**Product: tabletop demonstrator of a miniature bone-mounted robot for laser bone cutting**

**Who needs it and why**
- A surgical robotics group shows surgeons and visitors how a small robot, fixed to the bone itself, guides a cutting beam.
- The exhibit traces cuts with visible light only, on a knee model, with a live close-up view.

**The robot on the bone**
- At rest no more than 35 mm long, 16 mm wide and 14 mm high above the bone at its anchorage, cables excluded.
- Beam covers a patch of at least 4 x 2 mm; the robot also turns 20° each way.
- 2 mm/s along the bone.
- Withstands tissue loads of 25 N along and 10 N across its nose.
- Spot within 0.2 mm of the programmed path.
- Holds position without power.
- Lifts off its anchorage for service.

**The whole exhibit**
- Within 950 x 400 x 500 mm, excluding cables that leave it, and under 6.5 kg.
- Stand comes apart with hand tools into pieces no longer than 250 mm.
- Dry indoor halls, 8 hours a day, about 20 days a year.

**Must work with**
- Life-size knee model on four 6 mm rods, 28 mm apart across and 25 mm in height.
- Existing control cabinet: 12 V, 1.2 A; angled M12 cables with 4, 8 and 12 pins; a ten-core ribbon for position signals.
- The cabinet's 635 nm, 1 mW light, through a fibre that may bend to a radius of 25 mm.
- Webcam with 1/4-20 socket; 12.3 inch tablet on its own kickstand.

**Safety**
- Either of two stop loops cuts all motion and the light. Only the reset button restarts them.

**Volume and cost**
- 5 a year.
- Parts and outside work under €8,000 each, with no dedicated tooling. Processes and suppliers are open.

**Design reasoning**

## What a robot on a bone has to carry

The beam moves in the bone's plane: along, across and turning. That is three freedoms, with no height drive. Two loads size the robot: 25 N along it, and 10 N across its nose. The nose is 8.7 mm ahead of the middle, so the second load also twists it by 87 N mm. A blocked move is a third case, because the drives then load the anchorage themselves.

## Three freedoms in 14 mm of height

| Choice | Alternative | Why it loses |
|---|---|---|
| Four sliders in one body, linked to two legs | Two crossed slides and a turntable | One slider is 4 mm high. Three layers make 12, and 3.5 of clearance over the anchorage makes 15.5 against 14 |
| Four drives | Three drives | One leg would hang on one slider, which takes 25 / 2 = 12.5 N. With four, each takes 6.3 N at the middle |
| Motors on a post | 6 mm gear motors in the robot | With about 20 mm of motor behind a 19.3 mm body, it is 39 long against 35 |
| Turning shafts | Push-pull wires | Slack in a wire is an error of the same size. A quarter turn of twist in a shaft is 0.05 mm at the slider |

The price of the fourth drive is that the controller must keep the legs' distance constant.

## Arm length sets the patch

The legs stand 12 mm apart, the pivot lines 8.1. Each 3.5 mm arm therefore reaches 1.95 mm sideways, and its slider stands √(3.5² − 1.95²) = 2.9 mm from the middle. The 15 mm bay lets a 3 mm slider run to 6 mm.

- Along: 6 − 2.9 = 3.1 mm each way.
- Across: √(3.5² − 1.5²) − 1.95 = 1.2 mm each way, until the two sliders of a side meet on their common rod.
- With the body 1 mm aside, 2.6 mm each way remains along the bone.
- Turn: 27° each way, until a slider reaches its plate.

## Screws that hold without a brake

The sliders run on M1.6 x 0.2 screws. Their lead angle is 2.5°, and well-greased steel on bronze (friction 0.08) holds up to 5.3°. The standard 0.35 pitch has 4.6°, which is too close.

At 10 N and a friction of 0.15, the thread takes 10 × 0.735 × tan 12.3° = 1.6 N mm and the thrust shoulder 10 × 0.15 × 0.63 = 0.9 N mm. With the guides I estimate 3.2 N mm. A speed of 2 mm/s needs 600 rpm. The 13 mm gear motor gives 9 N mm and 2,400 rpm, more than the legs should see, so the bridges limit it to 4 N mm, about 12 N a slider.

The 0.8 mm shafts run bare and slack, 210 mm long. They are long-lay strands rated 12 N mm, because a soft wound core would throw loops without a casing.

## Legs as the weak link

If friction falls to 0.08, the same torque gives about 23 N a slider, or 47 N on one leg. The load acts 6.75 mm above the narrow end of the shank: 47 × 6.75 / (π × 1.5³ / 32) = 957 MPa. Annealed stainless would yield at that, so the legs are 420, hardened to yield at about 1,360 MPa. Below this point they swell to 2.5 mm and are set in epoxy.

The anchor holes are 3.5 mm, drilled by hand through a guide. The 0.5 mm round each root takes up their error, while the robot holds its own legs parallel as the resin sets. An E-clip on each leg lets the robot lift off.

## Play in bores smaller than a reamer

Each pin and leg is ground to the gauged bores of its own arms, with 0.01 mm of play. They stay together as sets and are not interchangeable. Guides have 0.03. Ruby ring jewels carry the screws, and the rear plate takes thrust both ways.

## Light between the sliders

A bought focuser plugs into a tube in the rear plate. Its beam rises at 15° between the sliders to a 1.5 mm mirror at the nose and leaves through the floor. The path is about 27 mm for a 25 mm focus. A 0.1 mm spot stays sharp over π × 0.05² / 0.000635 = 12 mm, so this does no harm.

## Motor unit and stop circuit

The motors sit in one holder on a 50 x 25 slotted profile, pitched 9° nose up. The shafts share a 78 mm sleeve. The fibre's conduit runs below them and ends in the holder; the sheathed fibre goes straight on to a gland in the rear drum. The drum holds the driver board, whose circuit isn't drawn yet: two stop relays in series that also cut the laser's interlock, current-limited bridges and a guard that compares motor counts. The only position sensors are the motors' encoders. The robot homes by running its sliders gently to both end plates.

## A stand without tooling

Five rigs a year cannot repay moulds within €8,000 each, so the large pieces are printed and the uprights sawn from stock. Two spine lengths of 185 mm plus a 30 mm tenon keep within 250 mm. M4 screws and inserts join the stand's base.

| Pieces | Material | Process, and what it asks |
|---|---|---|
| End plates | Stainless 303 | Milled; seats of rods and inner jewels from the inner face in one set-up |
| Cover, floor | Stainless 304, 0.3 mm | Laser cut, formed, brazed to the front plate |
| Rods, screws, pins, legs | Stainless 420 | Turned, hardened, ground |
| Sliders; arms | Phosphor bronze; nickel silver | Milled |
| Shaft sleeves, chuck adapters | Brass C360 | Turned |
| Optics tube | Stainless 303 | Turned |
| Drum, saddle, holder, clamps, mast joints, drill guide | PA12 | Powder printed; cavities need no support |
| Stand, side covers, drum lid | PETG | Filament printed from a flat base |
| Post, boom | Aluminium 6061-T6 | Sawn tube, drilled |
| Mast, knee post, carrier | Aluminium 6063-T6 | Sawn slotted profile, tapped |
| Bundling sleeve; driver board | PVC; FR4 | Sawn tube; etched and populated |
| Motors, chucks, shafts, jewels, focuser, connectors | – | Bought |

## Assembly and getting back in

1. Braze cover and floor to the front plate, then fit its jewels, mirror and rods.
2. Fit the rear plate's jewels and tube. Insert the screws with their sliders and bond each shaft sleeve against a 0.03 mm feeler.
3. Slide the nose on and tighten two cone-point screws on the rods. Undoing them opens the robot again. Pass the legs up through their arms and clip them.
4. Build stand and motor unit, drill the anchor holes and clamp the shafts.
5. Home with free legs, run to the middle, then set the legs in resin. Plug in the focuser last.

## Check against the brief

| Target | Verdict |
|---|---|
| 35 x 16 x 14 mm | Met: 28.5 x 14.3 x 11.6 |
| Patch 4 x 2 mm, turn 20° | Met one at a time: 5.2 mm along at 1 mm aside; 27° at the middle |
| 2 mm/s along | Met: 600 of 2,400 rpm |
| 25 N along | Met alone: 7.3 N on the worst slider, 1 mm aside; rated 10 |
| 10 N across | To be worked out and tested with shift and turn together; 7.35 N a slider at the middle, about 9 N at 20°. With 25 N along as well it is 13.6 N at the middle against a limit of 12: the threads hold, but the drives may stall. If the buyer expects both at once, limit and legs must grow |
| Path within 0.2 mm | To be tested; I estimate 0.13 of play at the edge of the range. The focuser's 0.5° adds 27 × tan 0.5° = 0.24, which must be calibrated out |
| Holds unpowered | Met by the thread |
| Lifts off | Met: two clips |
| 950 x 400 x 500 mm | Met: about 840 x 335 x 445 |
| 6.5 kg | Estimated 5.5 kg; to be weighed |
| Knee, cabinet, camera, tablet | Met: clamp on the two lower rods, 28 mm apart; M12 sockets with 4, 8 and 12 pins; 10-pin ribbon header; 1/4-20 screw; own kickstand |
| Stand pieces to 250 mm | Met: 215 |
| 12 V, 1.2 A | Met: 4 × 0.12 A for motors, 0.07 for logic and 0.08 for stop loops make 0.63 A |
| Fibre radius 25 mm; stop and reset; exhibition duty | To be tested, once the board's circuit is drawn, a guide holds the fibre's bend at the gland open, and thread wear and shaft fatigue are worked out for up to 5.8 million turns a year |
| €8,000, no tooling | Not costed, and quotes are needed before release; printing, stock profile and bought drives serve it |

These trade-offs stay open:
- Nothing preloads the linkage, so its play reaches the spot; springs must take it up if the path test fails.
- The shafts' resistance to looping is an estimate, to be proved at 4 N mm; a longer sleeve would help.
- The sides are open to dust, and need shields if it wears the threads.
- The legs stay in the bone for good; the buyer has yet to agree.
- Walls between the rear plate's bores are down to about 0.3 mm; a trial plate must show that they bear the press fits.

design.py (build123d, millimetres) builds the pieces and their assembly, and ends with product, the parts list, where each made piece names the folder of its shop programs. Its other words: bodies: what moves as one, the first standing still; joins: how the copies of a body hold; joints: a tree, each at 0 in the pose drawn; stops: copies that meet at the end of a range; loops: pins that close a linkage; couples: gears, screws, belts and cables; springs: their two ends; cables: drawn only; order: each copy with the way it comes from, and how far; show: about six seconds of the product at work; beside: lies by the product; yearly: how many are made in a year; spec: the ratings, loads, sizes and flows of such a product; drives: what moves each axis; tools: tool points with their payload. Part 1 of 4:

FILE: design.py
"""Miniature bone-mounted parallel robot (4-RRP) for laser bone cutting, on its demonstration stand."""

import functools
import math

from build123d import *


ABOVE = (Align.CENTER, Align.CENTER, Align.MIN)
BELOW = (Align.CENTER, Align.CENTER, Align.MAX)
SIDES = (1, -1)
OVERTURNED = Rot(180, 0, 0)

# ---- Tip: x toward the nose, y across, z away from the bone
TIP = Location((-181, -34, 288)) * Rot(0, 0, 170) * Rot(0, 33, 0)
# The tip's bores are smaller than a reamer: each is drilled under size and finished by a circling cutter. Rods, pins, legs and journals are ground.
RUN, PRESS, TIGHT, BOND = 0.03, 0.01, 0.02, 0.05  # running play, which comes off the shaft; press of jewels; press of steel pins; bonded seats
MATCHED = 0.01  # play of the pivots, which sets how well the beam repeats: each pin and leg is ground to the gauged bores of its own arms, and stays with them
SCREW_FLOAT, FORK_FLOAT, ARM_GAP, CLIP_FLOAT = 0.03, 0.06, 0.1, 0.1  # the first is set by a feeler; the tip's weight keeps the arms down on the collars
BAY = 15  # between the end plates
COLUMN = 2  # screws and guide rods, each side of the middle
LEVEL = 1.9  # screws, above and below the guide rods
PLATE_R = 1.8
PLATE_W, PLATE_H = 2 * (COLUMN + PLATE_R), 2 * (LEVEL + PLATE_R)
FRONT_T, LEDGE_T, FLANGE_T = 1.2, 0.5, 2.6  # cover and floor lie on the rear plate's ledge
REAR_T = LEDGE_T + FLANGE_T
FLANGE_RIM, FLANGE_DROP = 0.3, 1.2
SKIN_T, SKIN_WRAP, SKIN_LIP, SKIN_GAP = 0.3, 45, 0.45, 0.02  # cover and floor; the gap takes the braze at the nose, and slips over the ledge
SKIN_L = FRONT_T + BAY + LEDGE_T - 0.1
GUIDE_HOLE, GUIDE_SINK, ROD_CHAMFER = 1.3, 1.4, 0.1
GUIDE_D = GUIDE_HOLE - RUN
ROD_SEAT, ROD_DEEP = GUIDE_D - TIGHT, 2.7  # pressed flush in the front plate, the rods stand on the floors of their seats in the rear one
ROD_SCREW, ROD_SCREW_L, ROD_SCREW_X, ROD_SCREW_TAP = 1.6, 2, LEDGE_T + FLANGE_T / 2, 1.8  # 0.03 N m and thread locker; with these two undone, the nose pulls off
TAP_DRILL, TAP_ROOM, DRILL_POINT = 1.25, 0.55, 118  # M1.6: its core, and how far that goes beyond the thread; it leaves the seat's far wall whole
CONE_POINT, CONE_TIP = 120, 0.4  # ISO 4027
CONE_RISE = math.tan(math.radians(90 - CONE_POINT / 2))
VEE_DEEP, VEE_AHEAD = 0.3, 0.1  # each rod's notch lies ahead of its screw, whose cone bears on the rear flank and draws the rod home
VEE_ROOT = GUIDE_D / 2 - VEE_DEEP
SCREW_D, SCREW_PITCH = 1.6, 0.2  # the smallest tap
NOSE_HOLE, TAIL_HOLE, JOURNAL_CHAMFER, THREAD_CHAMFER, MOUTH = 0.9, 1.3, 0.08, 0.1, 0.05  # the mouth is the seats' lead-in
NOSE_JEWEL, TAIL_JEWEL, THRUST_JEWEL = (0.8, 1.5, 0.5), (1.1, 1.8, 0.8), (1.2, 1.8, 0.5)  # bore, outside and thickness
JEWELS = {"Nose jewel": NOSE_JEWEL, "Tail jewel": TAIL_JEWEL, "Thrust jewel": THRUST_JEWEL}
THRUST_SEAT = THRUST_JEWEL[1] + BOND, THRUST_JEWEL[2]  # this jewel clears the journal, so it is bonded and needn't lie in line
NOSE_D, TAIL_D = NOSE_JEWEL[0] - RUN, TAIL_JEWEL[0] - RUN
NOSE_FREE = 0.2  # the nose jewels take no thrust: the rear plate's two jewels hold each screw between its shoulder and its sleeve
THREAD_L, NOSE_L = BAY - NOSE_FREE, 1.25
UNDERCUT_D, UNDERCUT_L, UNDERCUT_R, RAMP = 0.85, 0.15, 0.1, 30  # the fillet lies inside the jewel's bore, and the shoulder bears flat
SLEEVE_D, SLEEVE_L, SLEEVE_LAP, SLEEVE_DEEP = 1.8, 5, 2.4, 2.5  # crimped on its flexible shaft, and bonded on the plain tail against a feeler of the screw's float
SLEEVE_BORE, TAIL_L = TAIL_D + RUN, REAR_T + SCREW_FLOAT + SLEEVE_LAP  # the bond bears 3 of its 25 MPa at a stall; heat frees it, to be set again
SLEEVE_X = -BAY / 2 - REAR_T - SCREW_FLOAT
SHAFT_D, SHAFT_L, SHAFT_CRIMP, SHAFT_GRIP = 0.8, 210, 2.4, 10  # flexible shafts: cut length, and what sleeve and chuck hold
SLIDER_L, SLIDER_R, SLIDER_HEEL, SLIDER_CORNER = 3, 1.1, 1, 1  # rods, screws and pivots run in PFPE instrument grease
PIVOT_LINE = 4.05
KNUCKLE_R, LUG_T, FORK_DEEP = 0.85, 1, 1.05
FORK_GAP = LUG_T + FORK_FLOAT
ARM_L, ARM_H, HUB_R = 3.5, 2.4, 1
ARM_LEVEL, ARM_STACK = (ARM_H + ARM_GAP) / 2, 2 * ARM_H + ARM_GAP
CHEEK_HOLE, PIN_PROUD, PIN_CHAMFER = 1.1, 0.2, 0.1  # the lips of cover and floor overhang the pins, so that none can work out
PIN_D, PIN_L = CHEEK_HOLE - MATCHED, ARM_H + PIN_PROUD
PIN_HOLE = PIN_D - TIGHT  # the pin is pressed through the lug until it is flush with the inner cheek, and turns in both cheeks
LEG_HOLE, EYE_CHAMFER, NECK_CORNER = 1.3, 0.1, 0.05  # the eye's chamfer clears the corner that the wheel leaves
LEG_NECK = LEG_HOLE - MATCHED
LEG_SPAN, LEG_D, LEG_SHANK, LEG_L = 12, 1.5, 4.3, 15  # lengths from the collar's face
COLLAR_D, COLLAR_T = 1.9, 0.3  # under the lower arm
ROOT_D, ROOT_CONE, ROOT_GROOVES, ROOT_GROOVE = 2.5, 2.5, (10.5, 13), (2.1, 0.8)  # the leg swells as it enters the bone, and two grooves key it in the resin
CLIP_GROOVE, LEG_CLIP_D, LEG_CLIP_T, CLIP_MOUTH = 0.8, 2.25, 0.2, 0.58  # DIN 6799 size 0.8; with both off, the tip lifts off its legs
CLIP_GROOVE_W = 0.5  # the narrowest blade: the clip lies against the upper flank, and the rest is inside the eye
CLIP_Z = ARM_STACK + CLIP_FLOAT + LEG_CLIP_T
BALL_D, BALL_RISE = 1.25, 0.3  # turned in one with the leg, it passes the eyes; its flat underside is the clip's shoulder
BALL_Z = CLIP_Z + BALL_RISE
STAND_OUT = LEG_SPAN / 2 - PIVOT_LINE
SPREAD = math.sqrt(ARM_L**2 - STAND_OUT**2)  # each slider, from the middle
SLIDER_END, STROKE = (BAY - SLIDER_L) / 2, 8  # a slider's middle at its home plate, and its travel from there
HOME = SLIDER_END - SPREAD  # the body's travel each way, until two sliders stand at their plate
CHAINS = [(1, 1), (1, -1), (-1, 1), (-1, -1)]  # side and level; the upper sliders lead
# The exhibit carries a 635 nm pilot laser of 1 mW. Its beam rises between the sliders to the mirror, and is 0.1 across on the bone, 25 from the lens
OPTIC_Z, OPTIC_TILT, OPTIC_SEAT, OPTIC_SPIGOT, BEAM_PORT = -3.5, 15, 2.5, 1.55, 0.8  # the optics tube's axis at the rear plate's back; its seat
OPTIC_D, OPTIC_STEM, OPTIC_EDGE = 4, 3, 0.1
OPTIC_NECK, OPTIC_CONE, OPTIC_COLLAR, OPTIC_L = 1.6, 2.6, 5.2, 7.5  # where each ends, from the rear plate
# Lens and fibre come focused and centred in one steel sleeve. It is plugged in after the tube is pressed, and its crimp stops it short of the seat's floor
FERRULE_D, FERRULE_L, FERRULE_CRIMP, FERRULE_SCREW = 1.4, 6, 4, (OPTIC_CONE + OPTIC_COLLAR) / 2  # the screw bears on solid steel behind the glass
LENS_D, LENS_L, LENS_SUNK = 1, 1.8, 0.2
FERRULE_HOLE, FERRULE_NOSE, FERRULE_END = FERRULE_D + BOND, OPTIC_COLLAR - FERRULE_L, OPTIC_COLLAR + FERRULE_CRIMP
BEAM_X, BEAM_WINDOW, PRISM, PRISM_SEAT = 7, 1.4, 1.5, 1.52
BEAM_Z = OPTIC_Z + (BEAM_X + BAY / 2 + REAR_T) * math.tan(math.radians(OPTIC_TILT))
ARMOUR_D = 2.3  # the fibre's sheath; the 125 micron fibre in it bends to R 25 at the tightest
COIL_D, COIL_WIRE, COIL_PITCH, COIL_PRELOAD = 4, 0.5, 2, 8  # cut so much longer than it sits, it stays on both seats as the tip moves
CONDUIT_BOW = [(-131, -59, 297), (-95, -95, 299), (-55, -107, 294)]
BUNDLE_D, BUNDLE_WALL = 7, 2
BUNDLE_ENDS = Vector(-141, -58, 307), Vector(-87, -113, 317)  # the bow leaves each shaft 10 of slack at the tip's full reach
BUNDLE_L = round((BUNDLE_ENDS[1] - BUNDLE_ENDS[0]).length)

# ---- Stand: the mast stands on the origin, the spine runs along -x
BAR_W, BAR_H, BAR_R = 40, 28, 11
NODE_W, NODE_H, NODE_SHOULDER, NODE_CORNER = 44, 30, 2, 2
FOOT_W, FOOT_R, FOOT_L, FOOT_SPLAY = 30, 12, 112, 44
SPINE_L, BRANCH_TURN = 185, -45
POST_X, POST_Y = 110, -110
BRANCH = Rot(0, 0, BRANCH_TURN)
BRANCH_L = math.hypot(POST_X, POST_Y)
POST_STUB, FORK_X = 35, -502
FORK_STUB = -FORK_X - NODE_W / 2 - 2 * SPINE_L
TENON_W, TENON_TOP, TENON_H, TENON_L, TENON_SCREWS = 24, 10, 14, 30, (8, 22)
PRINT_GAP, LEAD_IN, EDGE = 0.2, 0.8, 1  # where printed pieces plug together; their chamfered edges
GUSSET_T, GUSSET_ROOT, GUSSET_HEEL, GUSSET_R = 6, 26, 12.5, 2
GUSSET_TOP, GUSSET_REACH, GUSSET_CREST = 108, 100, 24
MAST_GUSSET_TOP, MAST_GUSSET_REACH, MAST_GUSSET_CREST = 103, 88, 19.5
SOCKET_FLOOR, POST_BACK_TOP = 8, 96
SPARE_POCKET, SPARE_X, SPARE_SCREW_Z = (25, 30), 22, 12
POST_D, POST_WALL, POST_TOP, POST_PIN_Z, POST_BOLT_Z, POST_BACK_R = 30, 5, 198, 48, 155, 20
KNEE_X, KNEE_POST_TOP = -140, 143
DEBURR = 0.3  # sawn tube ends

# ---- Slotted profile, 25 series
CELL, CELL_R, SLOT_W, SLOT_LIP, SLOT_DEEP, SLOT_WIDE, SLOT_FLOOR, CORE_D = 25, 1.5, 5.6, 1.8, 6.5, 14, 9.4, 5
SLOT_R, CORE_TAP = 0.5, 16

# ---- Mast
MAST_TOP, MAST_SCREW_Z, MAST_SCREW_SINK = 195, 171, 1
BRACKET_W, BRACKET_UNDER = 40, 160
BRACKET_OUTLINE = [(-17, BRACKET_UNDER), (5, BRACKET_UNDER), (40, 173), (50, 198), (49, 204), (7, 224), (-17, 224)]
BOOM = Location((35, 0, 196)) * Rot(0, -16, 0)
BOOM_D, BOOM_WALL, BOOM_L, BOOM_COLLAR, BOOM_PIN, BOOM_BOLT = 18, 5, 190, 32, 10, 168
HEAD_D, HEAD_FROM, HEAD_TO, HEAD_PAD_D, HEAD_GRIP = 24, 154, 201, 12, 24.4
HEAD_COLLAR, HEAD_EAVE, HEAD_SLOPE = (28, 7), 189, 50
RISER_X, RISER_W, RISER_D, RISER_SEAT, RISER_FOOT = -24, 22, 24, 189, 171
RISER_HINGE, RISER_SPIGOT, RISER_WEB, RISER_SINK, RISER_SINK_D = 240, (12, 3), 16, 6, 10
RISER_GROOVE, RISER_GROOVE_X = (2, 1), 6  # width and depth, along its near face
CAMERA = Location((-119, 0, 378)) * Rot(0, 28, 0)
CAMERA_W, CAMERA_D, CAMERA_L, CAMERA_R, CAMERA_SCREW = 30, 46, 44, 4, 16
CAMERA_SEAM, CAMERA_GROOVE, GRILLE_SLOTS, GRILLE_PITCH, GRILLE_L = 21, 0.6, 6, 2.5, 20  # the seam of its two shells, and the ribbed panel in each side
CAMERA_GLASS, CLIP_W, CLIP_T, CLIP_OUT, CAMERA_GRIP = 1.2, 30, 4, 9, 5  # the grip is the wall under the screw's head
TRIPOD_D, TRIPOD_PITCH, TRIPOD_DEEP, TRIPOD_SCREW = 6.35, 1.27, 7, 9.5  # 1/4-20 UNC, 4.5 into the camera as in ISO 1222
LINK_T, LINK_R, LINK_HOLE, LINK_SINK_D = 10, 11, 6.8, 11
LINK_FOOT = [(15, 1), (21, 1), (31, 30), (15, 44)]

# ---- Motor unit: x toward the rear, the origin under the carrier on the post's axis
UNIT_Z, UNIT_TILT = 224.5, 9
UNIT = Location((POST_X, POST_Y, UNIT_Z)) * Rot(0, UNIT_TILT, 0)
CARRIER_FROM, CARRIER_TO = -113, 46
SADDLE_FROM, SADDLE_TO, SADDLE_UNDER, SADDLE_GRIP = -43, 45, 203, 8.6
SADDLE_SCREWS, TAB_SCREWS, TAB_Z = (-34, 39), (-33, 38), -6
SOCKET_D, SOCKET_FROM, SOCKET_SPOT, SPOT_D, SADDLE_SINK_D = 48, 122, 22.5, 14, 8
COVER_T, COVER_R, COVER_EDGE, TAB_T, TAB_H, COVER_SCREWS = 4.4, 3, 0.6, 3.8, 13, (-89, 36)
COVER_FROM, COVER_TO, COVER_H, COVER_RAKE, FAR_COVER_H = -108, 43, 58, 5, 38
DRIVES = [(-8.5, 78), (-16.5, 62), (8.5, 78), (16.5, 62)]  # y and z, in the order of CHAINS
HOLDER_FROM, HOLDER_TO, HOLDER_D, HOLDER_WALL, HOLDER_COLUMN = -87, -56, 16, 4, 20
BASE_FROM, BASE_TO, BASE_W, BASE_T, BASE_SCREWS = -104, -40, 44, 6.4, (-97, -47)
TONGUE_L, TONGUE_H, HOLDER_WAIST = 25, 1.5, 49
CONDUIT_Z, CONDUIT_MOUTH, CONDUIT_SEAT, CONDUIT_BOSS, ARMOUR_HOLE = 45, -100, 10, 14, 3
MOTOR_D, MOTOR_L, GEARHEAD_L, ENCODER_L, MOTOR_PCD = 13, 67, 23, 8, 9.5
MOTOR_SHAFT_D, MOTOR_SHAFT_L, SHAFT_INSIDE, MOTOR_FLAT, FLAT_L = 3, 12, 6, 0.5, 8
MOTOR_SCREW, MOTOR_TAPPED, MOTOR_SCREW_GRIP, MOTOR_SEAT = 1.6, 3.5, 2.3, HOLDER_TO - HOLDER_FROM - HOLDER_WALL
ADAPTER_Z, ADAPTER_D, ADAPTER_L, ADAPTER_SCREW, ADAPTER_BORE = 5, 10, 16, 3.5, 8
ADAPTER_REAMED, ADAPTER_EDGE, STUB_CHAMFER = MOTOR_SHAFT_D + 0.02, 0.4, 0.6
CHUCK_THREAD, CHUCK_PITCH, STUB_L, RELIEF_D, RELIEF_L = 8, 0.75, 10, 6.8, 2
CHUCK_D, CHUCK_L, CHUCK_NOSE, JAW_OUT = 13, 23, 6, 3
CHUCK_GAP = 1  # to the adapter's shoulder: screwed on, the chuck draws its jaws against the stub, which shuts them
JAW_IN = CHUCK_GAP + CHUCK_L - STUB_L
FLUTES, FLUTE_Z, FLUTE_L, SET_SCREW, SET_SCREW_L = 12, 7, 9, 3, 4
CHUCK_Z = ADAPTER_Z + ADAPTER_L + CHUCK_GAP
DRUM_FROM, DRUM_TO, DRUM_AF, DRUM_WALL, DRUM_R, LID_T = 42, 97, 118, 4, 10, 3
DRUM_L = DRUM_TO - DRUM_FROM
LUG_W, LUG_FOOT, LUG_L, LUG_H, LUG_WALL, RIM_W = 30, 38, 32, 9, 3, 9
SPIDER_T, SPIDER_W, SPIDER_H, SPOKE_W = 4, 76, 60, 12
BOARD_BOSS_D, LID_BOSS_D, LID_BOSS_L = 8, 10, 12
VENTS, VENT_PITCH, VENT_W, VENT_L, VENT_UP = 7, 8, 3, 20, -30
LID_SCREW_R = 59
NOTCH_W, NOTCH_L, NOTCH_TURN, NOTCH_RIM = 18, 4, 210, 3
PAD_T, PAD_SQUEEZED = 4, 2.7  # foam in the notch holds the ribbon against the lid
GLAND_THREAD, GLAND_TAIL, GLAND_AF, GLAND_H, GLAND_HEX, GLAND_NUT = 8, 7, 11, 14, 3.5, 2.5  # grips the fibre's sheath in the lid
BOARD_W, BOARD_H, BOARD_T, BOARD_UP, BOARD_BOSS, BOARD_HOLE, BOARD_HOLES = 70, 70, 1.6, -7.5, 8, 3.2, (61, 34)
MOTOR_SOCKETS = (-8, -24, 8, 24)  # across the board's upper edge, in the order of CHAINS
HEADERS = {"Supply": (-19, 14.5), "Stop": (0, 14.5), "Command": (19, 14.5), "Ribbon": (-29, 0)}  # upright on the board
CONNECTORS = {  # across, thick and deep, as the series are sold
    "Motor": (13.9, 4.8, 7.6, "JST PH 6-pin, 2 A"), "Supply": (7.4, 5.8, 7, "JST XH 2-pin, 3 A"), "Stop": (9.9, 5, 6.5, "JST PHD 8-pin, 3 A"),
    "Command": (13.9, 5, 6.5, "JST PHD 12-pin, 3 A"), "Ribbon": (8.9, 20.3, 9, "IDC 10-pin, 1 A")}
HEADER_WALL, HEADER_FLOOR, HEADER_KEY, PLUG_GRIP = 0.6, 2, 1.6, 2
PORTS = {  # M12 sockets in the lid, of which none takes another's plug
    "Supply": (-27, "A, 4 pins", "250 V, 4 A"), "Stop": (0, "A, 8 pins", "30 V, 2 A"), "Command": (27, "A, 12 pins", "30 V, 1.5 A")}
PORT_UP, PORT_HOLE, PORT_PANEL, PORT_NUT, PORT_NUT_AF, PLUG_TURN = 10, 16.4, 2, 3, 19, -35
PORT_THREAD, PORT_TAIL, PORT_FLANGE, M12_D, M12_CORE, M12_DEEP, PLUG_OUT, PLUG_DROP = 16, 15, 4, 12, 8.4, 9, 22, 26
DRUM = UNIT * Location(Plane((DRUM_FROM, 0, CELL / 2), (0, 1, 0), (1, 0, 0)))
SPIDER_Z = CARRIER_TO - DRUM_FROM
BOARD_Z = SPIDER_Z + SPIDER_T + BOARD_BOSS

# ---- Knee model and its holder; rows are x, y, z, half height and half width
TISSUES = {  # each lies over those before it; the finest grain of the muscles is left off
    "Femur": [(-158, -13, 273, 12, 20), (-145, -13, 268, 20, 29), (-122, -13, 256, 16, 24), (-82, -13, 233, 12, 14), (-44, -13, 211, 11, 12)],
    "Tibia": [(-378, -15, 123, 11, 11), (-353, -15, 149, 11, 11), (-327, -15, 176, 12, 11), (-292, -15, 204, 15, 13), (-256, -15, 228, 20, 17), (-226, -15, 245, 26, 27), (-197, -15, 259, 26, 31)],
    "Meniscus": [(-196, -15, 259, 25, 31), (-193, -15, 261, 25, 31), (-190, -15, 262, 23, 29)],
    "Tape": [(-315, -15, 186, 15, 14), (-290, -15, 205, 17, 15), (-262, -15, 224, 21, 18)],
    "Patellar ligament": [(-253, -21, 259, 2, 7), (-238, -19, 270, 6, 11), (-211, -13, 286, 7, 12), (-182, -7, 298, 7, 13), (-152, -6, 301, 7, 17), (-132, -9, 297, 7, 18), (-120, -12, 290, 3, 14)],
    "Medial ligament": [(-259, -31, 222, 11, 4), (-238, -39, 234, 12, 6), (-211, -48, 240, 12, 6), (-182, -53, 244, 15, 6), (-158, -54, 258, 12, 5), (-143, -52, 271, 5, 4)],
    "Tendon": [(-177, -57, 234, 2, 2), (-159, -60, 241, 2, 2), (-143, -58, 255, 2, 2)],
    "Sartorius": [(-150, -63, 259, 3, 2), (-133, -57, 258, 10, 6), (-90, -57, 238, 9, 6), (-48, -56, 219, 11, 7), (-25, -55, 209, 12, 7)],
    "Gracilis": [(-322, -36, 171, 13, 10), (-292, -39, 187, 14, 11), (-253, -42, 204, 12, 10), (-208, -45, 217, 11, 10), (-166, -47, 221, 11, 9), (-133, -48, 218, 13, 9), (-84, -50, 198, 15, 10), (-35, -50, 172, 14, 10)],
    "Vastus": [(-130, -20, 280, 14, 22), (-108, -20, 271, 19, 30), (-70, -20, 255, 21, 32), (-29, -21, 237, 21, 32)],
    "Adductor": [(-132, -20, 238, 12, 24), (-88, -20, 212, 17, 27), (-38, -20, 187, 22, 29)],
    "Hamstring head": [(-154, -47, 206, 3, 4), (-131, -49, 194, 10, 7), (-98, -50, 177, 13, 8), (-70, -49, 164, 9, 6)],
    "Hamstring": [(-146, -36, 204, 4, 16), (-115, -28, 186, 13, 26), (-80, -25, 165, 21, 29), (-49, -25, 148, 21, 28)],
    "Calf head": [(-287, -45, 157, 7, 6), (-262, -47, 167, 15, 9), (-227, -47, 184, 15, 9), (-197, -45, 197, 5, 5)],
    "Calf": [(-307, -22, 131, 26, 26), (-278, -20, 148, 28, 28), (-245, -22, 170, 27, 30), (-215, -24, 191, 19, 28), (-192, -28, 208, 8, 22)],
    "Shin muscle": [(-331, 3, 186, 7, 8), (-300, 3, 209, 7, 8), (-271, 2, 232, 2, 3)],
}
TISSUE_GAP, TISSUE_FULL = 0.1, 2.6  # 2 would be an ellipse
CONDYLE_AT, CONDYLE_R, CONDYLE_HALF = (-3, 0, -29.8), 24, 17  # in the tip's frame
FAR_CONDYLE = (-163, 4, 267)
# The anchor holes are drilled by hand through the drill guide. They leave 0.5 round each root and 1 under it, which takes up their pitch, lean and depth:
# the tip holds its own legs parallel and level while the resin sets
ANCHOR_D, ANCHOR_UNDER, RESIN_TOP, RESIN_SLOPE = 3.5, 1, 5.5, 28  # the resin is wiped off just under the bone's slope, measured from the collar
ANCHOR_DEEP = LEG_L + ANCHOR_UNDER
DRILL_GUIDE, DRILL_GUIDE_R, DRILL_GUIDE_TOP = (12, 19, 16), 2, 3  # it fits the condyle, and its top stops the drill's collar
DRILL_GUIDE_PLACE = Pos(-330, -45, DRILL_GUIDE_TOP) * OVERTURNED  # kept behind the tablet
TRIAL_CUT, TRIAL_CUT_R, TRIAL_CUT_DEEP = Plane((-168, -51, 272), (1, -0.2, 0), (-0.2, -1, 0.2)), 13, 2.5
BONE_HOLES = {"Femur": [((-170, -47, 282), (-0.3, -0.75, 0.6))], "Tibia": [((-201, -45, 264), (0, -1, 0)), ((-241, -33, 260), (-0.55, -0.6, 0.6))]}  # place and outward way
BONE_HOLE_D, BONE_HOLE_DEEP = 2.5, 4
SCORES = {  # wraps of the tape and furrows of the muscles, on the near side: x and z of both ends
    "Tape": [((-281, 240), (-259, 216)), ((-287, 232), (-266, 207)), ((-296, 222), (-280, 200)), ((-305, 215), (-291, 195))],
    "Gracilis": [((-305, 174), (-233, 211))],
    "Vastus": [((-121, 281), (-107, 262)), ((-112, 279), (-93, 258)), ((-98, 273), (-84, 253)), ((-80, 265), (-69, 247)), ((-60, 255), (-51, 242))]}
SCORE_W, SCORE_DEEP = 0.7, 0.5
MUSCLE_SEAT, MUSCLE_SEAT_SIZE, MUSCLE_SOCKET = Location(Plane((-65, -50, 158), (1, 0, -0.6), (0, -1, 0))), (26, 28), (7, 2)  # of a hamstring that is taken off
MUSCLE_PINS, MUSCLE_PIN_WAY, MUSCLE_PIN_D, MUSCLE_PIN_L = [(-63, -36, 139), (-54, -28, 140)], (-0.7, 0, -0.7), 1.6, 23
CAGE_ROD_D, CAGE_Y, CAGE_Z, CAGE_FROM, CAGE_TO, CAGE_PLATE_X, CAGE_PLATE_T = 6, 14, (151, 176), -228, -96, -108, 8
CAGE_RODS = [(side * CAGE_Y, z) for side in SIDES for z in CAGE_Z]
CAGE_KNOB, CAGE_KNOB_D, CAGE_KNOB_NECK, CAGE_KNOB_L = (-18, 138), 9, 3, 7  # y and z, on an ear of the plate
CLAMP_FROM, CLAMP_TO, CLAMP_W, CLAMP_UNDER, CLAMP_KNOB_Z = -26, 17, 42, 126, 135
CLAMP_BAR_X, CLAMP_BAR_W, CLAMP_BAR_T, CLAMP_GAP = -6, 24, 8.5, 1
CLAMP_RIB_W, CLAMP_RIB_H = 11, 2.5
CLAMP_EAR_Y, CLAMP_EAR_Z, CLAMP_EAR_W, CLAMP_EAR_L = 27, 144, 12, 14  # holds a spare thumb screw

# ---- Tablet
TABLET_W, TABLET_H, TABLET_T, TABLET_R, TABLET_LEAN = 292, 201, 8.5, 7, 35
DISPLAY_W, DISPLAY_H, GLASS_T, TABLET_RIM = 260, 173, 1, 1
WINDOWS, WINDOW_DEEP = [(-27, 2.5), (0, 4), (27, 2.5)], 0.3  # camera and sensors in the upper bezel: x and diameter
KICK_H, KICK_T = 95, 1.5
USB_AT, USB_A, USB_GRIP = (TABLET_W / 2, 130, 3.8), (10, 12, 4.5), (24, 16, 8)  # USB type A
USB_ROUND, USB_RELIEF, USB_RIBS = 6, (5.5, 10), 3  # the grip's rear corners; diameter and length of its ribbed sleeve
TABLET_FLOOR = Location((-338, -186, 0)) * Rot(0, 0, -11.5)
TABLET = TABLET_FLOOR * Pos(0, TABLET_T, 0) * Rot(90 - TABLET_LEAN, 0, 0)  # its back is z = 0, its lower edge y = 0
ADAPTER_BOX, ADAPTER_PLACE = (90, 34, 24), Location((-74, 62, 0)) * Rot(0, 0, -28)

# ---- Cables, and the ways along which they hang
FIBRE_D, BOOT_D, PIGTAIL_D, CABINET_D, USB_D, RIBBON_T, STRANDS = 0.9, 3, 2, 5.5, 3.2, 1.27, 10
LEADS = [(2.4, "red rubber", -2.2), (1.8, "black rubber", 2.2)]  # thickness, sheath and offset of a motor's two leads
LEAD_SAG, LEAD_ARCH, LEAD_ENTRY = (4, 3), (24, 63), (47, 57)  # on the motor unit: x and drop, then x and z
LEAD_LANES = (-4.5, -13.5, 4.5, 13.5)  # between the drum's two upper spokes, in the order of CHAINS
ARMOUR_OUT, ARMOUR_TURN = DRUM_TO + LID_T + GLAND_H + 3, (142, 3, 14)  # on the motor unit
ARMOUR_WAY = [(250, -107, 210), (258, -105, 152), (270, -98, 112), (279, -70, 68), (274, -35, 29), (255, -4, 6), (222, 21, 2), (188, 47, 2)]
JACKET_WAY = [(152, 75, 19), (116, 110, 40), (100, 150, 24), (110, 190, 1)]
LOOP_LANES, LOOP_FROM, LOOP_TO, LOOP_Z = [(-23, -32, -18), (2, 7, -7), (23, 32, 18)], -4, -28, 35.5  # in the drum: these loops let the lid be lifted to unplug it
TIE = Location(Plane((289, -45, 86), (2, -1, 0), (1, 2, -2)))  # z runs along the cables
TIE_W, TIE_T, TIE_HEAD, TIE_LOOP = 2.5, 1, 4, [(6.6, -4.2), (5.6, 1.6), (2, 7.8)]
TIE_LANES, TIE_RIBBON = [(-2.8, 0), (0, 4.9), (2.8, 0)], -3.5
CABINET_WAYS = [  # before the tie and after it
    ([(244, -163, 178), (276, -134, 142), (276, -94, 114)], [(294, -12, 47), (324, 22, 4)]),
    ([(250, -146, 176), (281, -118, 136), (281, -84, 108)], [(297, -3, 43), (327, 30, 4)]),
    ([(252, -117, 176), (288, -102, 144), (288, -76, 114)], [(304, 3, 43), (335, 28, 4)])]
RIBBON_WAY = [(226, -168, 250), (233, -163, 223), (262, -124, 192), (262, -82, 132)], [(343, -10, 44), (369, 20, 2)]
RIBBON_ACROSS = Vector(0.8, -0.6, 0)
RIBBON_IN, RIBBON_UNDER, RIBBON_BEND = DRUM_WALL + 2, (NOTCH_L - PAD_SQUEEZED) / 2, 5  # it rises beside the drum's wall, clear of the supply socket, and turns into its notch
CHARGE_PORT, CHARGE_WAY = (60, 125, 0), [(-140, 92, 8), (-200, 70, 4), (-240, 30, 30), (-250, -10, 40), (-258, -60, 70)]  # behind the tablet
CORD_WAY = [(-68, 122, 5), (-84, 170, 2), (-150, 220, 2)]
CAMERA_LEAD = (0, 14, CAMERA_L)
USB_WAY = [(-110, 10, 400), (-80, 26, 440), (-40, 34, 410), (-28, 26, 350), (-30, 26, 318), (-26, 26, 297), (-12, 26, 272), (-22, 34, 240), (-70, 36, 170), (-92, 14, 132),
           (-80, -10, 110), (-84, -50, 82), (-86, -80, 48), (-107, -90, 31), (-143, -76, 19), (-166, -90, 8), (-151, -116, 15), (-118, -112, 46), (-120, -122, 82)]
BEAD, BEAD_D, BEAD_L = Location(Plane(USB_WAY[-1], z_dir=(0, -0.3, 1))), 7, 13

# ---- Standard parts
CAP_HEADS = {1.6: (3, 1.6, 1.5), 3: (5.5, 3, 2.5), 4: (7, 4, 3), 5: (8.5, 5, 4), 6: (10, 6, 5), TRIPOD_D: (9.5, 6.35, 4.76)}  # ISO 4762 and ASME B18.3: across, high, key
SUNK_HEADS = {3: (6.72, 1.86, 2), 4: (8.96, 2.48, 2.5), 6: (13.44, 3.72, 4)}  # ISO 10642
BUTTON_HEADS = {4: (7.6, 2.2, 2.5), 6: (10.5, 3.3, 4)}  # ISO 7380
NUTS = {5: (8, 4.7), 6: (10, 5.2)}  # ISO 4032
CLEAR = {1.6: 1.8, 3: 3.4, 4: 4.5, 5: 5.5, 6: 6.6}
INSERTS, INSERT_ROOM, WASHER_T = {3: 4, 4: 6, 5: 7}, 2, 1.6  # lengths; room under them; ISO 7089 M6
SINK = 0.2  # countersunk heads lie this far under the face


def at(frame, *point):
    return list((frame * Pos(*point)).position)


def way(frame, *vector):
    return list((frame * Pos(*vector)).position - frame.position)


def facing(point, normal):
    """A place whose z points along normal."""
    return Location(Plane(point, z_dir=normal))


def sunk_hole(d, depth, sink=SINK):
    """Clearance hole down from z = 0, countersunk for ISO 10642."""
    rim = SUNK_HEADS[d][0] / 2 + sink
    with BuildPart(mode=Mode.PRIVATE) as tool:
        with BuildSketch(Plane.XZ):
            Polygon((0, 0), (0, -depth), (CLEAR[d] / 2, -depth), (CLEAR[d] / 2, CLEAR[d] / 2 - rim), (rim, 0), align=None)
        revolve(axis=Axis.Z)
    return tool.part


def bore(d, depth, lead=LEAD_IN):
    """Down from z = 0, with its lead-in."""
    with BuildPart(mode=Mode.PRIVATE) as tool:
        Cylinder(d / 2, depth, align=BELOW)
        Cone(d / 2, d / 2 + lead, lead, align=BELOW)
    return tool.part


def pocket(width, depth):
    """For a square bar of that width, down from z = 0, with its lead-in."""
    with BuildPart(mode=Mode.PRIVATE) as tool:
        Box(width + 2 * PRINT_GAP, width + 2 * PRINT_GAP, depth, align=BELOW)
        with BuildSketch(Plane.XY.offset(-LEAD_IN)):
            Rectangle(width + 2 * PRINT_GAP, width + 2 * PRINT_GAP)
        with BuildSketch():
            Rectangle(width + 2 * (PRINT_GAP + LEAD_IN), width + 2 * (PRINT_GAP + LEAD_IN))
        loft()
    return tool.part


def drilled(d, depth):
    """Down from z = 0, with the drill's point."""
    with BuildPart(mode=Mode.PRIVATE) as tool:
        Cylinder(d / 2, depth, align=BELOW)
        with Locations((0, 0, -depth)):
            Cone(0, d / 2, d / 2 / math.tan(math.radians(DRILL_POINT / 2)), align=BELOW)
    return tool.part


def insert_hole(d):
    """For a heat-set insert, down from z = 0."""
    return Solid.make_cylinder((d + 1) / 2, INSERTS[d] + INSERT_ROOM, Plane((0, 0, 0), z_dir=(0, 0, -1)))


# ======== Tip ========


OPTIC_AXIS = Pos(-REAR_T, 0, OPTIC_Z) * Rot(0, -90 - OPTIC_TILT, 0)  # on the rear plate; z points out along the fibre
PRISM_AXES = Pos(BEAM_X - BAY / 2, 0, BEAM_Z) * Rot(0, -OPTIC_TILT / 2, 0)  # on the front plate


def screw_ends(x, normal):
    return [facing((x, side * COLUMN, level * LEVEL), (normal, 0, 0)) for side, level in CHAINS]


def rod_ends(x, normal):
    """Their x points outward."""
    return [Location(Plane((x, side * COLUMN, 0), (0, side, 0), (normal, 0, 0))) for side in SIDES]


def make_front_plate():
    """Its inner face is x = 0."""
    with BuildPart() as plate:
        with BuildSketch(Plane.YZ):
            RectangleRounded(PLATE_W, PLATE_H, PLATE_R)
        extrude(amount=FRONT_T)
        with Locations(*screw_ends(0, -1)):
            Hole(NOSE_HOLE / 2, FRONT_T)
            add(bore(*NOSE_JEWEL[1:], MOUTH), mode=Mode.SUBTRACT)
        with Locations(*rod_ends(0, -1)):
            add(bore(ROD_SEAT, FRONT_T, MOUTH), mode=Mode.SUBTRACT)
        with Locations(*rod_ends(FRONT_T, 1)):
            CounterSinkHole(ROD_SEAT / 2, GUIDE_SINK / 2, FRONT_T, 90)
        with BuildSketch(Plane(PRISM_AXES * Plane.YZ.offset(PRISM / 2).location)):
            SlotCenterToCenter(PRISM, PRISM_SEAT, rotation=90)  # its floor and sides aim the mirror
        extrude(amount=-PRISM, mode=Mode.SUBTRACT)
    return plate.part


def make_rear_plate():
    """Its inner face is x = 0."""
    with BuildPart() as plate:
        with BuildSketch(Plane.YZ):
            RectangleRounded(PLATE_W, PLATE_H, PLATE_R)
        extrude(amount=-LEDGE_T)
        with BuildSketch(Plane.YZ.offset(-LEDGE_T)), Locations((0, -FLANGE_DROP / 2)):
            RectangleRounded(PLATE_W + 2 * FLANGE_RIM, PLATE_H + 2 * FLANGE_RIM + FLANGE_DROP, PLATE_R + FLANGE_RIM)
        extrude(amount=-FLANGE_T)
        with Locations(*screw_ends(0, 1)):
            Hole(TAIL_HOLE / 2, REAR_T)
            add(bore(*TAIL_JEWEL[1:], MOUTH), mode=Mode.SUBTRACT)
        with Locations(*screw_ends(-REAR_T, -1)):
            add(bore(*THRUST_SEAT, MOUTH), mode=Mode.SUBTRACT)
        with Locations(*rod_ends(0, 1)):
            add(bore(GUIDE_HOLE, ROD_DEEP, MOUTH), mode=Mode.SUBTRACT)
        with Locations(*[facing((-ROD_SCREW_X, side * (PLATE_W / 2 + FLANGE_RIM), 0), (0, side, 0)) for side in SIDES]):
            Cylinder(ROD_SCREW / 2, ROD_SCREW_TAP, align=BELOW, mode=Mode.SUBTRACT)  # tapped
            add(drilled(TAP_DRILL, ROD_SCREW_TAP + TAP_ROOM), mode=Mode.SUBTRACT)
        with Locations(OPTIC_AXIS):
            Cylinder(OPTIC_SEAT / 2, 2 * OPTIC_SPIGOT, mode=Mode.SUBTRACT)
            Cylinder(BEAM_PORT / 2, 2 * REAR_T, align=BELOW, mode=Mode.SUBTRACT)
    return plate.part


def make_top_cover():
    """Its flat underside is z = 0; both edges wrap round the plates' corners."""
    inner = PLATE_R + SKIN_GAP
    with BuildPart() as cover:
        with BuildSketch(Plane.YZ), Locations((0, SKIN_T / 2)):
            Rectangle(2 * COLUMN, SKIN_T)
        extrude(amount=SKIN_L / 2, both=True)
        for side in SIDES:
            with BuildSketch(Plane.XZ.offset(-side * COLUMN)), Locations((0, SKIN_T / 2)):
                Rectangle(SKIN_L, SKIN_T)
            revolve(axis=Axis((0, side * COLUMN, -inner), (-side, 0, 0)), revolution_arc=SKIN_WRAP)
            with Locations(Pos(0, side * COLUMN, -inner) * Rot(-side * SKIN_WRAP, 0, 0) * Pos(0, side * SKIN_LIP / 2, inner)):
                Box(SKIN_L, SKIN_LIP, SKIN_T, align=ABOVE)
    return cover.part


SKIN_X = BAY / 2 + FRONT_T - SKIN_L / 2


def make_floor():
    with BuildPart() as floor:
        add(make_top_cover())
        with Locations((BEAM_X - SKIN_X, 0)):
            Hole(BEAM_WINDOW / 2)
    return floor.part


def make_guide_rod():
    """The rear plate's inner face is z = 0; the notch looks outward, along x."""
    with BuildPart() as rod:
        with Locations((0, 0, -ROD_DEEP)):
            Cylinder(GUIDE_D / 2, ROD_DEEP + BAY + FRONT_T, align=ABOVE)
        chamfer(rod.edges().filter_by(GeomType.CIRCLE), ROD_CHAMFER)
        with BuildSketch(Plane.XZ), Locations((VEE_ROOT, VEE_AHEAD - ROD_SCREW_X)):
            Polygon((0, 0), (CONE_RISE, -1), (CONE_RISE, 1), align=None)
        extrude(amount=GUIDE_D, both=True, mode=Mode.SUBTRACT)
    return rod.part


@functools.cache
def make_jewel(name):
    inside, outside, thick = JEWELS[name]
    with BuildPart() as jewel:
        Cylinder((outside + PRESS) / 2, thick, align=BELOW)
        Hole(inside / 2)
    return jewel.part


def ramp(high, low):
    """The length in which a turning tool sinks from one diameter to another."""
    return (high - low) / 2 / math.tan(math.radians(RAMP))


def make_leadscrew():
    """Its thrust shoulder is z = 0."""
    with BuildPart() as screw:
        Cylinder(SCREW_D / 2, THREAD_L, align=ABOVE)
        chamfer(screw.edges().filter_by(GeomType.CIRCLE), THREAD_CHAMFER)
        Cylinder(NOSE_D / 2, THREAD_L + NOSE_L, align=ABOVE)
        Cylinder(TAIL_D / 2, TAIL_L, align=BELOW)
        ends = screw.faces().sort_by(Axis.Z)
        chamfer(ends[0].edges() + ends[-1].edges(), JOURNAL_CHAMFER)
        with BuildSketch(Plane.XZ) as undercut:
            Polygon((UNDERCUT_D / 2, 0), (UNDERCUT_D / 2, -UNDERCUT_L), (TAIL_D / 2, -UNDERCUT_L - ramp(TAIL_D, UNDERCUT_D)), (TAIL_D / 2, 0), align=None)
            fillet(undercut.vertices().group_by(Axis.X)[0].sort_by(Axis.Y)[-1], UNDERCUT_R)
        revolve(axis=Axis.Z, mode=Mode.SUBTRACT)
    return screw.part


def make_shaft_end(length):
    """What lies of a flexible shaft in its sleeve or its chuck."""
    with BuildPart() as end:
        Cylinder(SHAFT_D / 2, length, align=BELOW)
    return end.part


def make_shaft_sleeve():
    with BuildPart() as sleeve:
        Cylinder(SLEEVE_D / 2, SLEEVE_L, align=ABOVE)
        with Locations((0, 0, SLEEVE_L)):
            CounterBoreHole(SHAFT_D / 2, SLEEVE_BORE / 2, SLEEVE_DEEP)
    return sleeve.part


def make_slider():
    """The guide rod runs along x through the origin, the screw above it; the lug points to +y."""
    pivot = PIVOT_LINE - COLUMN
    with BuildPart() as slider:
        with BuildSketch(Plane.YZ):
            with Locations((0, (LEVEL + SLIDER_R - SLIDER_HEEL) / 2)):
                RectangleRounded(2 * SLIDER_R, LEVEL + SLIDER_R + SLIDER_HEEL, SLIDER_CORNER)
            Circle(GUIDE_HOLE / 2, mode=Mode.SUBTRACT)
            with Locations((0, LEVEL)):
                Circle(SCREW_D / 2, mode=Mode.SUBTRACT)
        extrude(amount=SLIDER_L / 2, both=True)
        with BuildSketch(Plane.XY.offset(ARM_LEVEL)):
            with Locations((0, (SLIDER_R + pivot) / 2)):
                Rectangle(2 * KNUCKLE_R, pivot - SLIDER_R)
            with Locations((0, pivot)):
                Circle(KNUCKLE_R)
                Circle(PIN_HOLE / 2, mode=Mode.SUBTRACT)
        extrude(amount=LUG_T / 2, both=True)
    return slider.part


def arm_outline():
    lean = math.asin((HUB_R - KNUCKLE_R) / ARM_L)
    flank = [(x - r * math.sin(lean), r * math.cos(lean)) for x, r in ((0, KNUCKLE_R), (ARM_L, HUB_R))]
    with BuildSketch(mode=Mode.PRIVATE) as outline:
        with BuildLine():
            Line(*flank)
            ThreePointArc(flank[1], (ARM_L + HUB_R, 0), (flank[1][0], -flank[1][1]))
            Line(*[(x, -y) for x, y in flank])
            ThreePointArc(flank[0], (-KNUCKLE_R, 0), (flank[0][0], -flank[0][1]))
        make_face()
    return outline.sketch


def make_arm():
    """The fork's pin stands on the origin, the leg at x = ARM_L."""
    with BuildPart() as arm:
        extrude(arm_outline(), amount=ARM_H / 2, both=True)
        Box(2 * FORK_DEEP, 4 * HUB_R, FORK_GAP, mode=Mode.SUBTRACT)
        Hole(CHEEK_HOLE / 2)
        with Locations((ARM_L, 0, ARM_H / 2)):
            add(bore(LEG_HOLE, ARM_H, EYE_CHAMFER), mode=Mode.SUBTRACT)
    return arm.part


def make_pivot_pin():
    with BuildPart() as pin:
        Cylinder(PIN_D / 2, PIN_L, align=ABOVE)
        chamfer(pin.edges().filter_by(GeomType.CIRCLE), PIN_CHAMFER)
    return pin.part


@functools.cache
def make_leg():
    """The collar's face is z = 0; the arms rest on it and turn on the neck."""
    groove_d, groove_w = ROOT_GROOVE
    with BuildPart() as leg:
        with BuildSketch(Plane.XZ):
            Polygon((0, -LEG_L), (ROOT_D / 2, -LEG_L), (ROOT_D / 2, -LEG_SHANK - ROOT_CONE), (LEG_D / 2, -LEG_SHANK), (LEG_D / 2, -COLLAR_T - ramp(COLLAR_D, LEG_D)), (COLLAR_D / 2, -COLLAR_T),
                    (COLLAR_D / 2, 0), (LEG_NECK / 2 + NECK_CORNER, 0), (LEG_NECK / 2, NECK_CORNER), (LEG_NECK / 2, CLIP_Z), (0, CLIP_Z), align=None)
        revolve(axis=Axis.Z)
        with Locations((0, 0, BALL_Z)):
            Sphere(BALL_D / 2)
        with BuildSketch(Plane.XZ):
            with Locations((CLIP_GROOVE / 2, CLIP_Z)):
                Rectangle(LEG_NECK, CLIP_GROOVE_W, align=(Align.MIN, Align.MAX))
            with Locations(*[(groove_d / 2, -deep) for deep in ROOT_GROOVES]):
                Rectangle(ROOT_D, groove_w, align=(Align.MIN, Align.MIN))
        revolve(axis=Axis.Z, mode=Mode.SUBTRACT)
    return leg.part


def make_leg_clip():
    """Its three lugs grip the groove; the mouth looks along -x."""
    with BuildPart() as clip:
        with BuildSketch():
            Circle(LEG_CLIP_D / 2)
            Circle(CLIP_GROOVE / 2, mode=Mode.SUBTRACT)
            Polygon((0, CLIP_MOUTH / 2), (-CLIP_GROOVE / 2, CLIP_MOUTH / 2), (-LEG_CLIP_D / 2, CLIP_GROOVE), (-LEG_CLIP_D / 2, -CLIP_GROOVE), (-CLIP_GROOVE / 2, -CLIP_MOUTH / 2), (0, -CLIP_MOUTH / 2), align=None, mode=Mode.SUBTRACT)
            with PolarLocations(CLIP_GROOVE / 2, 2, start_angle=-60, angular_range=240):
                Circle(CLIP_GROOVE / 3, mode=Mode.SUBTRACT)
        extrude(amount=-LEG_CLIP_T)
    return clip.part


def make_anchor_resin():
    """As set round its leg; the bone falls away toward +y."""
    with BuildPart() as resin:
        add(drilled(ANCHOR_D, ANCHOR_DEEP))
        split(bisect_by=Plane(Pos(0, 0, -RESIN_TOP) * Rot(-RESIN_SLOPE, 0, 0)), keep=Keep.BOTTOM)
        add(make_leg(), mode=Mode.SUBTRACT)
    return resin.part


OPTIC = TIP * Pos(-BAY / 2, 0, 0) * OPTIC_AXIS


def make_optics_tube():
    """Pressed in empty, down to the floor of its seat; the coil bears on its collar."""
    spigot = (OPTIC_SEAT + TIGHT) / 2
    with BuildPart() as tube:
        with BuildSketch(Plane.XZ):
            Polygon((0, -OPTIC_SPIGOT), (spigot, -OPTIC_SPIGOT), (spigot, OPTIC_NECK), (OPTIC_D / 2, OPTIC_CONE), (OPTIC_D / 2, OPTIC_COLLAR),
                    (OPTIC_STEM / 2, OPTIC_COLLAR), (OPTIC_STEM / 2, OPTIC_L), (0, OPTIC_L), align=None)
        revolve(axis=Axis.Z)
        ends = tube.faces().sort_by(Axis.Z)
        chamfer(ends[0].edges() + ends[-1].edges(), OPTIC_EDGE)
        with Locations((0, 0, OPTIC_L)):
            CounterBoreHole(FERRULE_HOLE / 2, (ARMOUR_D + BOND) / 2, OPTIC_L - OPTIC_COLLAR)
        with Locations(facing((0, 0, FERRULE_SCREW), (0, 1, 0))):
            Cylinder(ROD_SCREW / 2, OPTIC_D, align=ABOVE, mode=Mode.SUBTRACT)  # tapped
    return tube.part


def make_mirror_prism():
    """Its silvered slope passes through the origin and turns light from -x to -z."""
    with BuildPart() as prism:
        Box(PRISM, PRISM, PRISM)
        split(bisect_by=Plane((0, 0, 0), z_dir=(1, 0, 1)))
    return prism.part


def make_rod_lens():
    with BuildPart() as lens:
        Cylinder(LENS_D / 2, LENS_L, align=ABOVE)
    return lens.part


def make_fibre_ferrule():
    """The focuser's sleeve, with the lens sunk in its nose. No thicker than the sheath crimped in it, it passes gland, holder and coil."""
    with BuildPart() as ferrule:
        Cylinder(FERRULE_D / 2, FERRULE_L, align=ABOVE)
        chamfer(ferrule.faces().sort_by(Axis.Z)[0].edges(), JOURNAL_CHAMFER)
        Cylinder(LENS_D / 2, LENS_SUNK + LENS_L, align=ABOVE, mode=Mode.SUBTRACT)
        with Locations((0, 0, FERRULE_L)):
            Cylinder(ARMOUR_D / 2, FERRULE_CRIMP, align=ABOVE)
    return ferrule.part


CONDUIT_WAY = [at(OPTIC, 0, 0, OPTIC_COLLAR + COIL_WIRE), at(OPTIC, 0, 0, FERRULE_END), *CONDUIT_BOW, at(UNIT, CONDUIT_MOUTH - 4, 0, CONDUIT_Z), at(UNIT, CONDUIT_MOUTH + CONDUIT_SEAT - COIL_WIRE, 0, CONDUIT_Z)]


def conduit_axis():
    """Straight on the optics tube and in the holder, bowed between them."""
    ends = way(OPTIC, 0, 0, 1), way(UNIT, 1, 0, 0)
    return Wire([Edge.make_line(*CONDUIT_WAY[:2]), Edge.make_spline([Vector(p) for p in CONDUIT_WAY[1:-1]], [Vector(e) for e in ends]), Edge.make_line(*CONDUIT_WAY[-2:])])


def make_conduit():
    """An open coil of wire, drawn where it hangs."""
    axis = conduit_axis()
    turns = round(axis.length / COIL_PITCH)
    points, headings = [], []
    for k in range(4 * turns + 1):
        ahead = axis % (k / 4 / turns)
        across = ahead.cross(Vector(0, 0, 1)).normalized()
        spoke = (across * math.cos(k * math.pi / 2) + ahead.cross(across) * math.sin(k * math.pi / 2)) * (COIL_D - COIL_WIRE) / 2
        points.append(axis @ (k / 4 / turns) + spoke)
        headings.append((ahead.cross(spoke) * math.tau + ahead * COIL_PITCH) / 4 * 1.055)
    path = Wire([Edge.make_spline(points[k:k + 5], headings[k:k + 5], parameters=list(range(5)), scale=False) for k in range(0, 4 * turns, 4)])
    with BuildPart() as coil:
        with BuildSketch(Plane(points[0], points[0] - axis @ 0, headings[0])):
            Rectangle(COIL_WIRE, COIL_WIRE)
        sweep(path=path, is_frenet=True)
    return coil.part

BUNDLE = Location(Plane(BUNDLE_ENDS[0], Vector(0, 0, 1).cross(BUNDLE_ENDS[1] - BUNDLE_ENDS[0]), BUNDLE_ENDS[1] - BUNDLE_ENDS[0]))


def make_bundling_sleeve():
    with BuildPart() as sleeve:
        Cylinder(BUNDLE_D / 2, BUNDLE_L, align=ABOVE)
        Hole(BUNDLE_D / 2 - BUNDLE_WALL)
    return sleeve.part


# ======== Stand ========


def bar(start, end, seams):
    """The spine's section, along x; seams lists the ends (0, -1) that meet another piece."""
    with BuildPart(mode=Mode.PRIVATE) as piece:
        with BuildSketch(Plane.YZ.offset(start)) as section:
            Rectangle(BAR_W, BAR_H, align=(Align.CENTER, Align.MIN))
            fillet(section.vertices().group_by(Axis.Y)[-1], BAR_R)
        extrude(amount=end - start)
        chamfer([edge for k in seams for edge in piece.faces().sort_by(Axis.X)[k].edges() if edge.center().Z > 0], LEAD_IN)
    return piece.part


def tenon_shape(gap):
    """From x = 0 toward -x. Its roof slopes at 45 degrees, so that the mortise prints without support."""
    half, top = TENON_W / 2 + gap, TENON_TOP / 2 + gap
    with BuildPart(mode=Mode.PRIVATE) as shape:
        with BuildSketch(Plane.YZ):
            Polygon((-half, 0), (half, 0), (half, TENON_H - half + top), (top, TENON_H), (-top, TENON_H), (-half, TENON_H - half + top), align=None)
        extrude(amount=-TENON_L - 2 * gap)
    return shape.part


def tenon():
    with BuildPart(mode=Mode.PRIVATE) as shape:
        add(tenon_shape(0))
        chamfer(shape.faces().sort_by(Axis.X)[0].edges(), LEAD_IN)
        with Locations(*[facing((-x, 0, 0), (0, 0, -1)) for x in TENON_SCREWS]):
            add(sunk_hole(4, TENON_H), mode=Mode.SUBTRACT)
    return shape.part


def mortise():
    with BuildPart(mode=Mode.PRIVATE) as shape:
        add(tenon_shape(PRINT_GAP))
        with Locations(*[facing((-x, 0, TENON_H), (0, 0, -1)) for x in TENON_SCREWS]):
            add(insert_hole(4))
    return shape.part


def profile_socket():
    """A pocket for a 25 x 25 upright, and the hole for its screw from below."""
    with BuildPart(mode=Mode.PRIVATE) as shape:
        with Locations((0, 0, NODE_H)):
            add(pocket(CELL, NODE_H - SOCKET_FLOOR))
            Box(CELL + 2 * PRINT_GAP, CELL + 2 * PRINT_GAP, MAST_GUSSET_TOP, align=ABOVE)
        with Locations(facing((0, 0, 0), (0, 0, -1))):
            add(sunk_hole(6, SOCKET_FLOOR))
    return shape.part


def forked_node(back):
    """A block that reaches back along -x, and two feet that splay toward +x."""
    with BuildPart(mode=Mode.PRIVATE) as foot:
        with BuildSketch(), Locations((FOOT_L / 2, 0)):
            SlotCenterToCenter(FOOT_L, FOOT_W)
        extrude(amount=BAR_H)
        fillet(foot.faces().sort_by(Axis.Z)[-1].edges(), FOOT_R)
    half = NODE_W / 2
    with BuildPart(mode=Mode.PRIVATE) as node:
        with BuildSketch():
            Polygon((-back, -half), (NODE_SHOULDER, -half), (half + NODE_SHOULDER, 0), (NODE_SHOULDER, half), (-back, half), align=None)
        extrude(amount=NODE_H)
        chamfer(node.edges().filter_by(Axis.Z).group_by(Axis.X)[0], NODE_CORNER)
        chamfer(node.faces().sort_by(Axis.Z)[-1].edges(), EDGE)
        with Locations(*[Rot(0, 0, side * FOOT_SPLAY) for side in SIDES]):
            add(foot.part)
    return node.part


def gusset(top, reach, crest):
    """Stands on a foot or branch that runs along x."""
    with BuildPart(mode=Mode.PRIVATE) as web:
        with BuildSketch(Plane.XZ):
            Polygon((GUSSET_HEEL, GUSSET_ROOT), (reach, GUSSET_ROOT), (crest, top), (GUSSET_HEEL, top), align=None)
        extrude(amount=GUSSET_T / 2, both=True)
        fillet(web.edges().sort_by(SortBy.LENGTH)[-2:], GUSSET_R)
    return web.part


def make_post_node():
    with BuildPart() as node:
        add(forked_node(NODE_W / 2))
        add(bar(-POST_STUB, -NODE_W / 2, [0]))
        with Locations((-POST_STUB, 0)):
            add(tenon())
        with Locations(*[Rot(0, 0, side * FOOT_SPLAY) for side in SIDES]):
            add(gusset(GUSSET_TOP, GUSSET_REACH, GUSSET_CREST))
        with BuildSketch():  # the back that joins the gussets
            Polygon((0, 0), (POST_BACK_R, 1 - POST_BACK_R), (POST_BACK_R, POST_BACK_R - 1), align=None)
        extrude(amount=POST_BACK_TOP)
        with Locations((0, 0, GUSSET_TOP)):
            add(bore(POST_D + 2 * PRINT_GAP, GUSSET_TOP - SOCKET_FLOOR), mode=Mode.SUBTRACT)
        with Locations(facing((0, 0, POST_PIN_Z), (1, 0, 0))):
            Cylinder(CLEAR[4] / 2, POST_BACK_R, align=ABOVE, mode=Mode.SUBTRACT)
    return node.part


def make_end_fork():
    with BuildPart() as fork:
        add(forked_node(2 * SPARE_X))
        add(bar(-FORK_STUB, -2 * SPARE_X, [0]))
        with Locations(Pos(-FORK_STUB, 0) * Rot(0, 0, 180)):
            add(mortise(), mode=Mode.SUBTRACT)
        with Locations((-SPARE_X, 0, SOCKET_FLOOR)):  # a spare pocket for a further upright
            Box(*SPARE_POCKET, NODE_H, align=ABOVE, mode=Mode.SUBTRACT)
        with Locations(facing((-SPARE_X, NODE_W / 2, SPARE_SCREW_Z), (0, 1, 0))):
            add(insert_hole(4), mode=Mode.SUBTRACT)
    return fork.part


def make_mast_node():
    with BuildPart() as node:
        Box(NODE_W, NODE_W, NODE_H, align=ABOVE)
        chamfer(node.edges().filter_by(Axis.Z), NODE_CORNER)
        chamfer(node.faces().sort_by(Axis.Z)[-1].edges(), EDGE)
        with Locations(BRANCH):
            add(bar(0, BRANCH_L - POST_STUB, [-1]))
            add(gusset(MAST_GUSSET_TOP, MAST_GUSSET_REACH, MAST_GUSSET_CREST))
        with Locations((-NODE_W / 2, 0)):
            add(tenon())
        with Locations(BRANCH * Pos(BRANCH_L - POST_STUB, 0)):
            add(mortise(), mode=Mode.SUBTRACT)
        add(profile_socket(), mode=Mode.SUBTRACT)
    return node.part


def make_spine():
    seat = KNEE_X + NODE_W / 2
    with BuildPart() as spine:
        add(bar(-SPINE_L, 0, [0, -1]))
        with Locations((seat, 0)):
            Box(NODE_W, BAR_W, NODE_H, align=ABOVE)
            add(profile_socket(), mode=Mode.SUBTRACT)
        with Locations((-SPINE_L, 0)):
            add(tenon())
        add(mortise(), mode=Mode.SUBTRACT)
    return spine.part


def make_post():
    with BuildPart() as post:
        Cylinder(POST_D / 2, POST_TOP - SOCKET_FLOOR, align=ABOVE)
        chamfer(post.edges().filter_by(GeomType.CIRCLE), DEBURR)
        Hole(POST_D / 2 - POST_WALL)
        with Locations(facing((0, 0, POST_BOLT_Z - SOCKET_FLOOR), (1, 0, 0))):
            Cylinder(CLEAR[6] / 2, 2 * POST_D, mode=Mode.SUBTRACT)
        with Locations(BRANCH * facing((0, 0, POST_PIN_Z - SOCKET_FLOOR), (1, 0, 0))):
            Cylinder(4 / 2, POST_D, align=ABOVE, mode=Mode.SUBTRACT)  # tapped M4
    return post.part


def profile_section(cells):
    """One or two cells side by side along x, with a slot in each free side."""
    top = CELL / 2
    centres = [((k - (cells - 1) / 2) * CELL, 0) for k in range(cells)]
    slope = (SLOT_WIDE - SLOT_FLOOR) / 2
    half = [(SLOT_W / 2, top + 1), (SLOT_W / 2, top - SLOT_LIP), (SLOT_WIDE / 2, top - SLOT_LIP), (SLOT_WIDE / 2, top - SLOT_DEEP + slope), (SLOT_FLOOR / 2, top - SLOT_DEEP)]
    slots = [Pos(c) * Rot(0, 0, turn) for c in centres for turn in (0, 180)] + [Pos(centres[0]) * Rot(0, 0, 90), Pos(centres[-1]) * Rot(0, 0, -90)]
    with BuildSketch(mode=Mode.PRIVATE) as section:
        RectangleRounded(cells * CELL, CELL, CELL_R)
        with Locations(*slots):
            Polygon(*half, *[(-x, y) for x, y in reversed(half)], align=None, mode=Mode.SUBTRACT)
        if cells == 2:
            hollow = [(SLOT_DEEP, SLOT_FLOOR / 2), (SLOT_DEEP - slope, SLOT_WIDE / 2), (SLOT_DEEP - slope, top - SLOT_LIP)]
            hollow = [(x, -y) for x, y in reversed(hollow)] + hollow
            Polygon(*hollow, *[(-x, -y) for x, y in hollow], align=None, mode=Mode.SUBTRACT)
        fillet([v for v in section.vertices() if max(abs(v.X) - (cells - 1) * top, abs(v.Y)) < top - 0.01 or min(abs(abs(v.X) - (cells - 1) * top), abs(v.Y)) < SLOT_W], SLOT_R)
        with Locations(*centres):
            Circle(CORE_D / 2, mode=Mode.SUBTRACT)
    return section.sketch


def profile(cells, length):
    """Its cores are tapped M6 at z = 0."""
    with BuildPart(mode=Mode.PRIVATE) as piece:
        extrude(profile_section(cells), amount=length)
        with GridLocations(CELL, 0, cells, 1):
            Cylinder(6 / 2, CORE_TAP, align=ABOVE, mode=Mode.SUBTRACT)
    return piece.part


def make_mast():
    return profile(1, MAST_TOP - SOCKET_FLOOR)


def make_knee_post():
    return profile(1, KNEE_POST_TOP - SOCKET_FLOOR)


def make_carrier():
    return profile(2, CARRIER_TO - CARRIER_FROM)
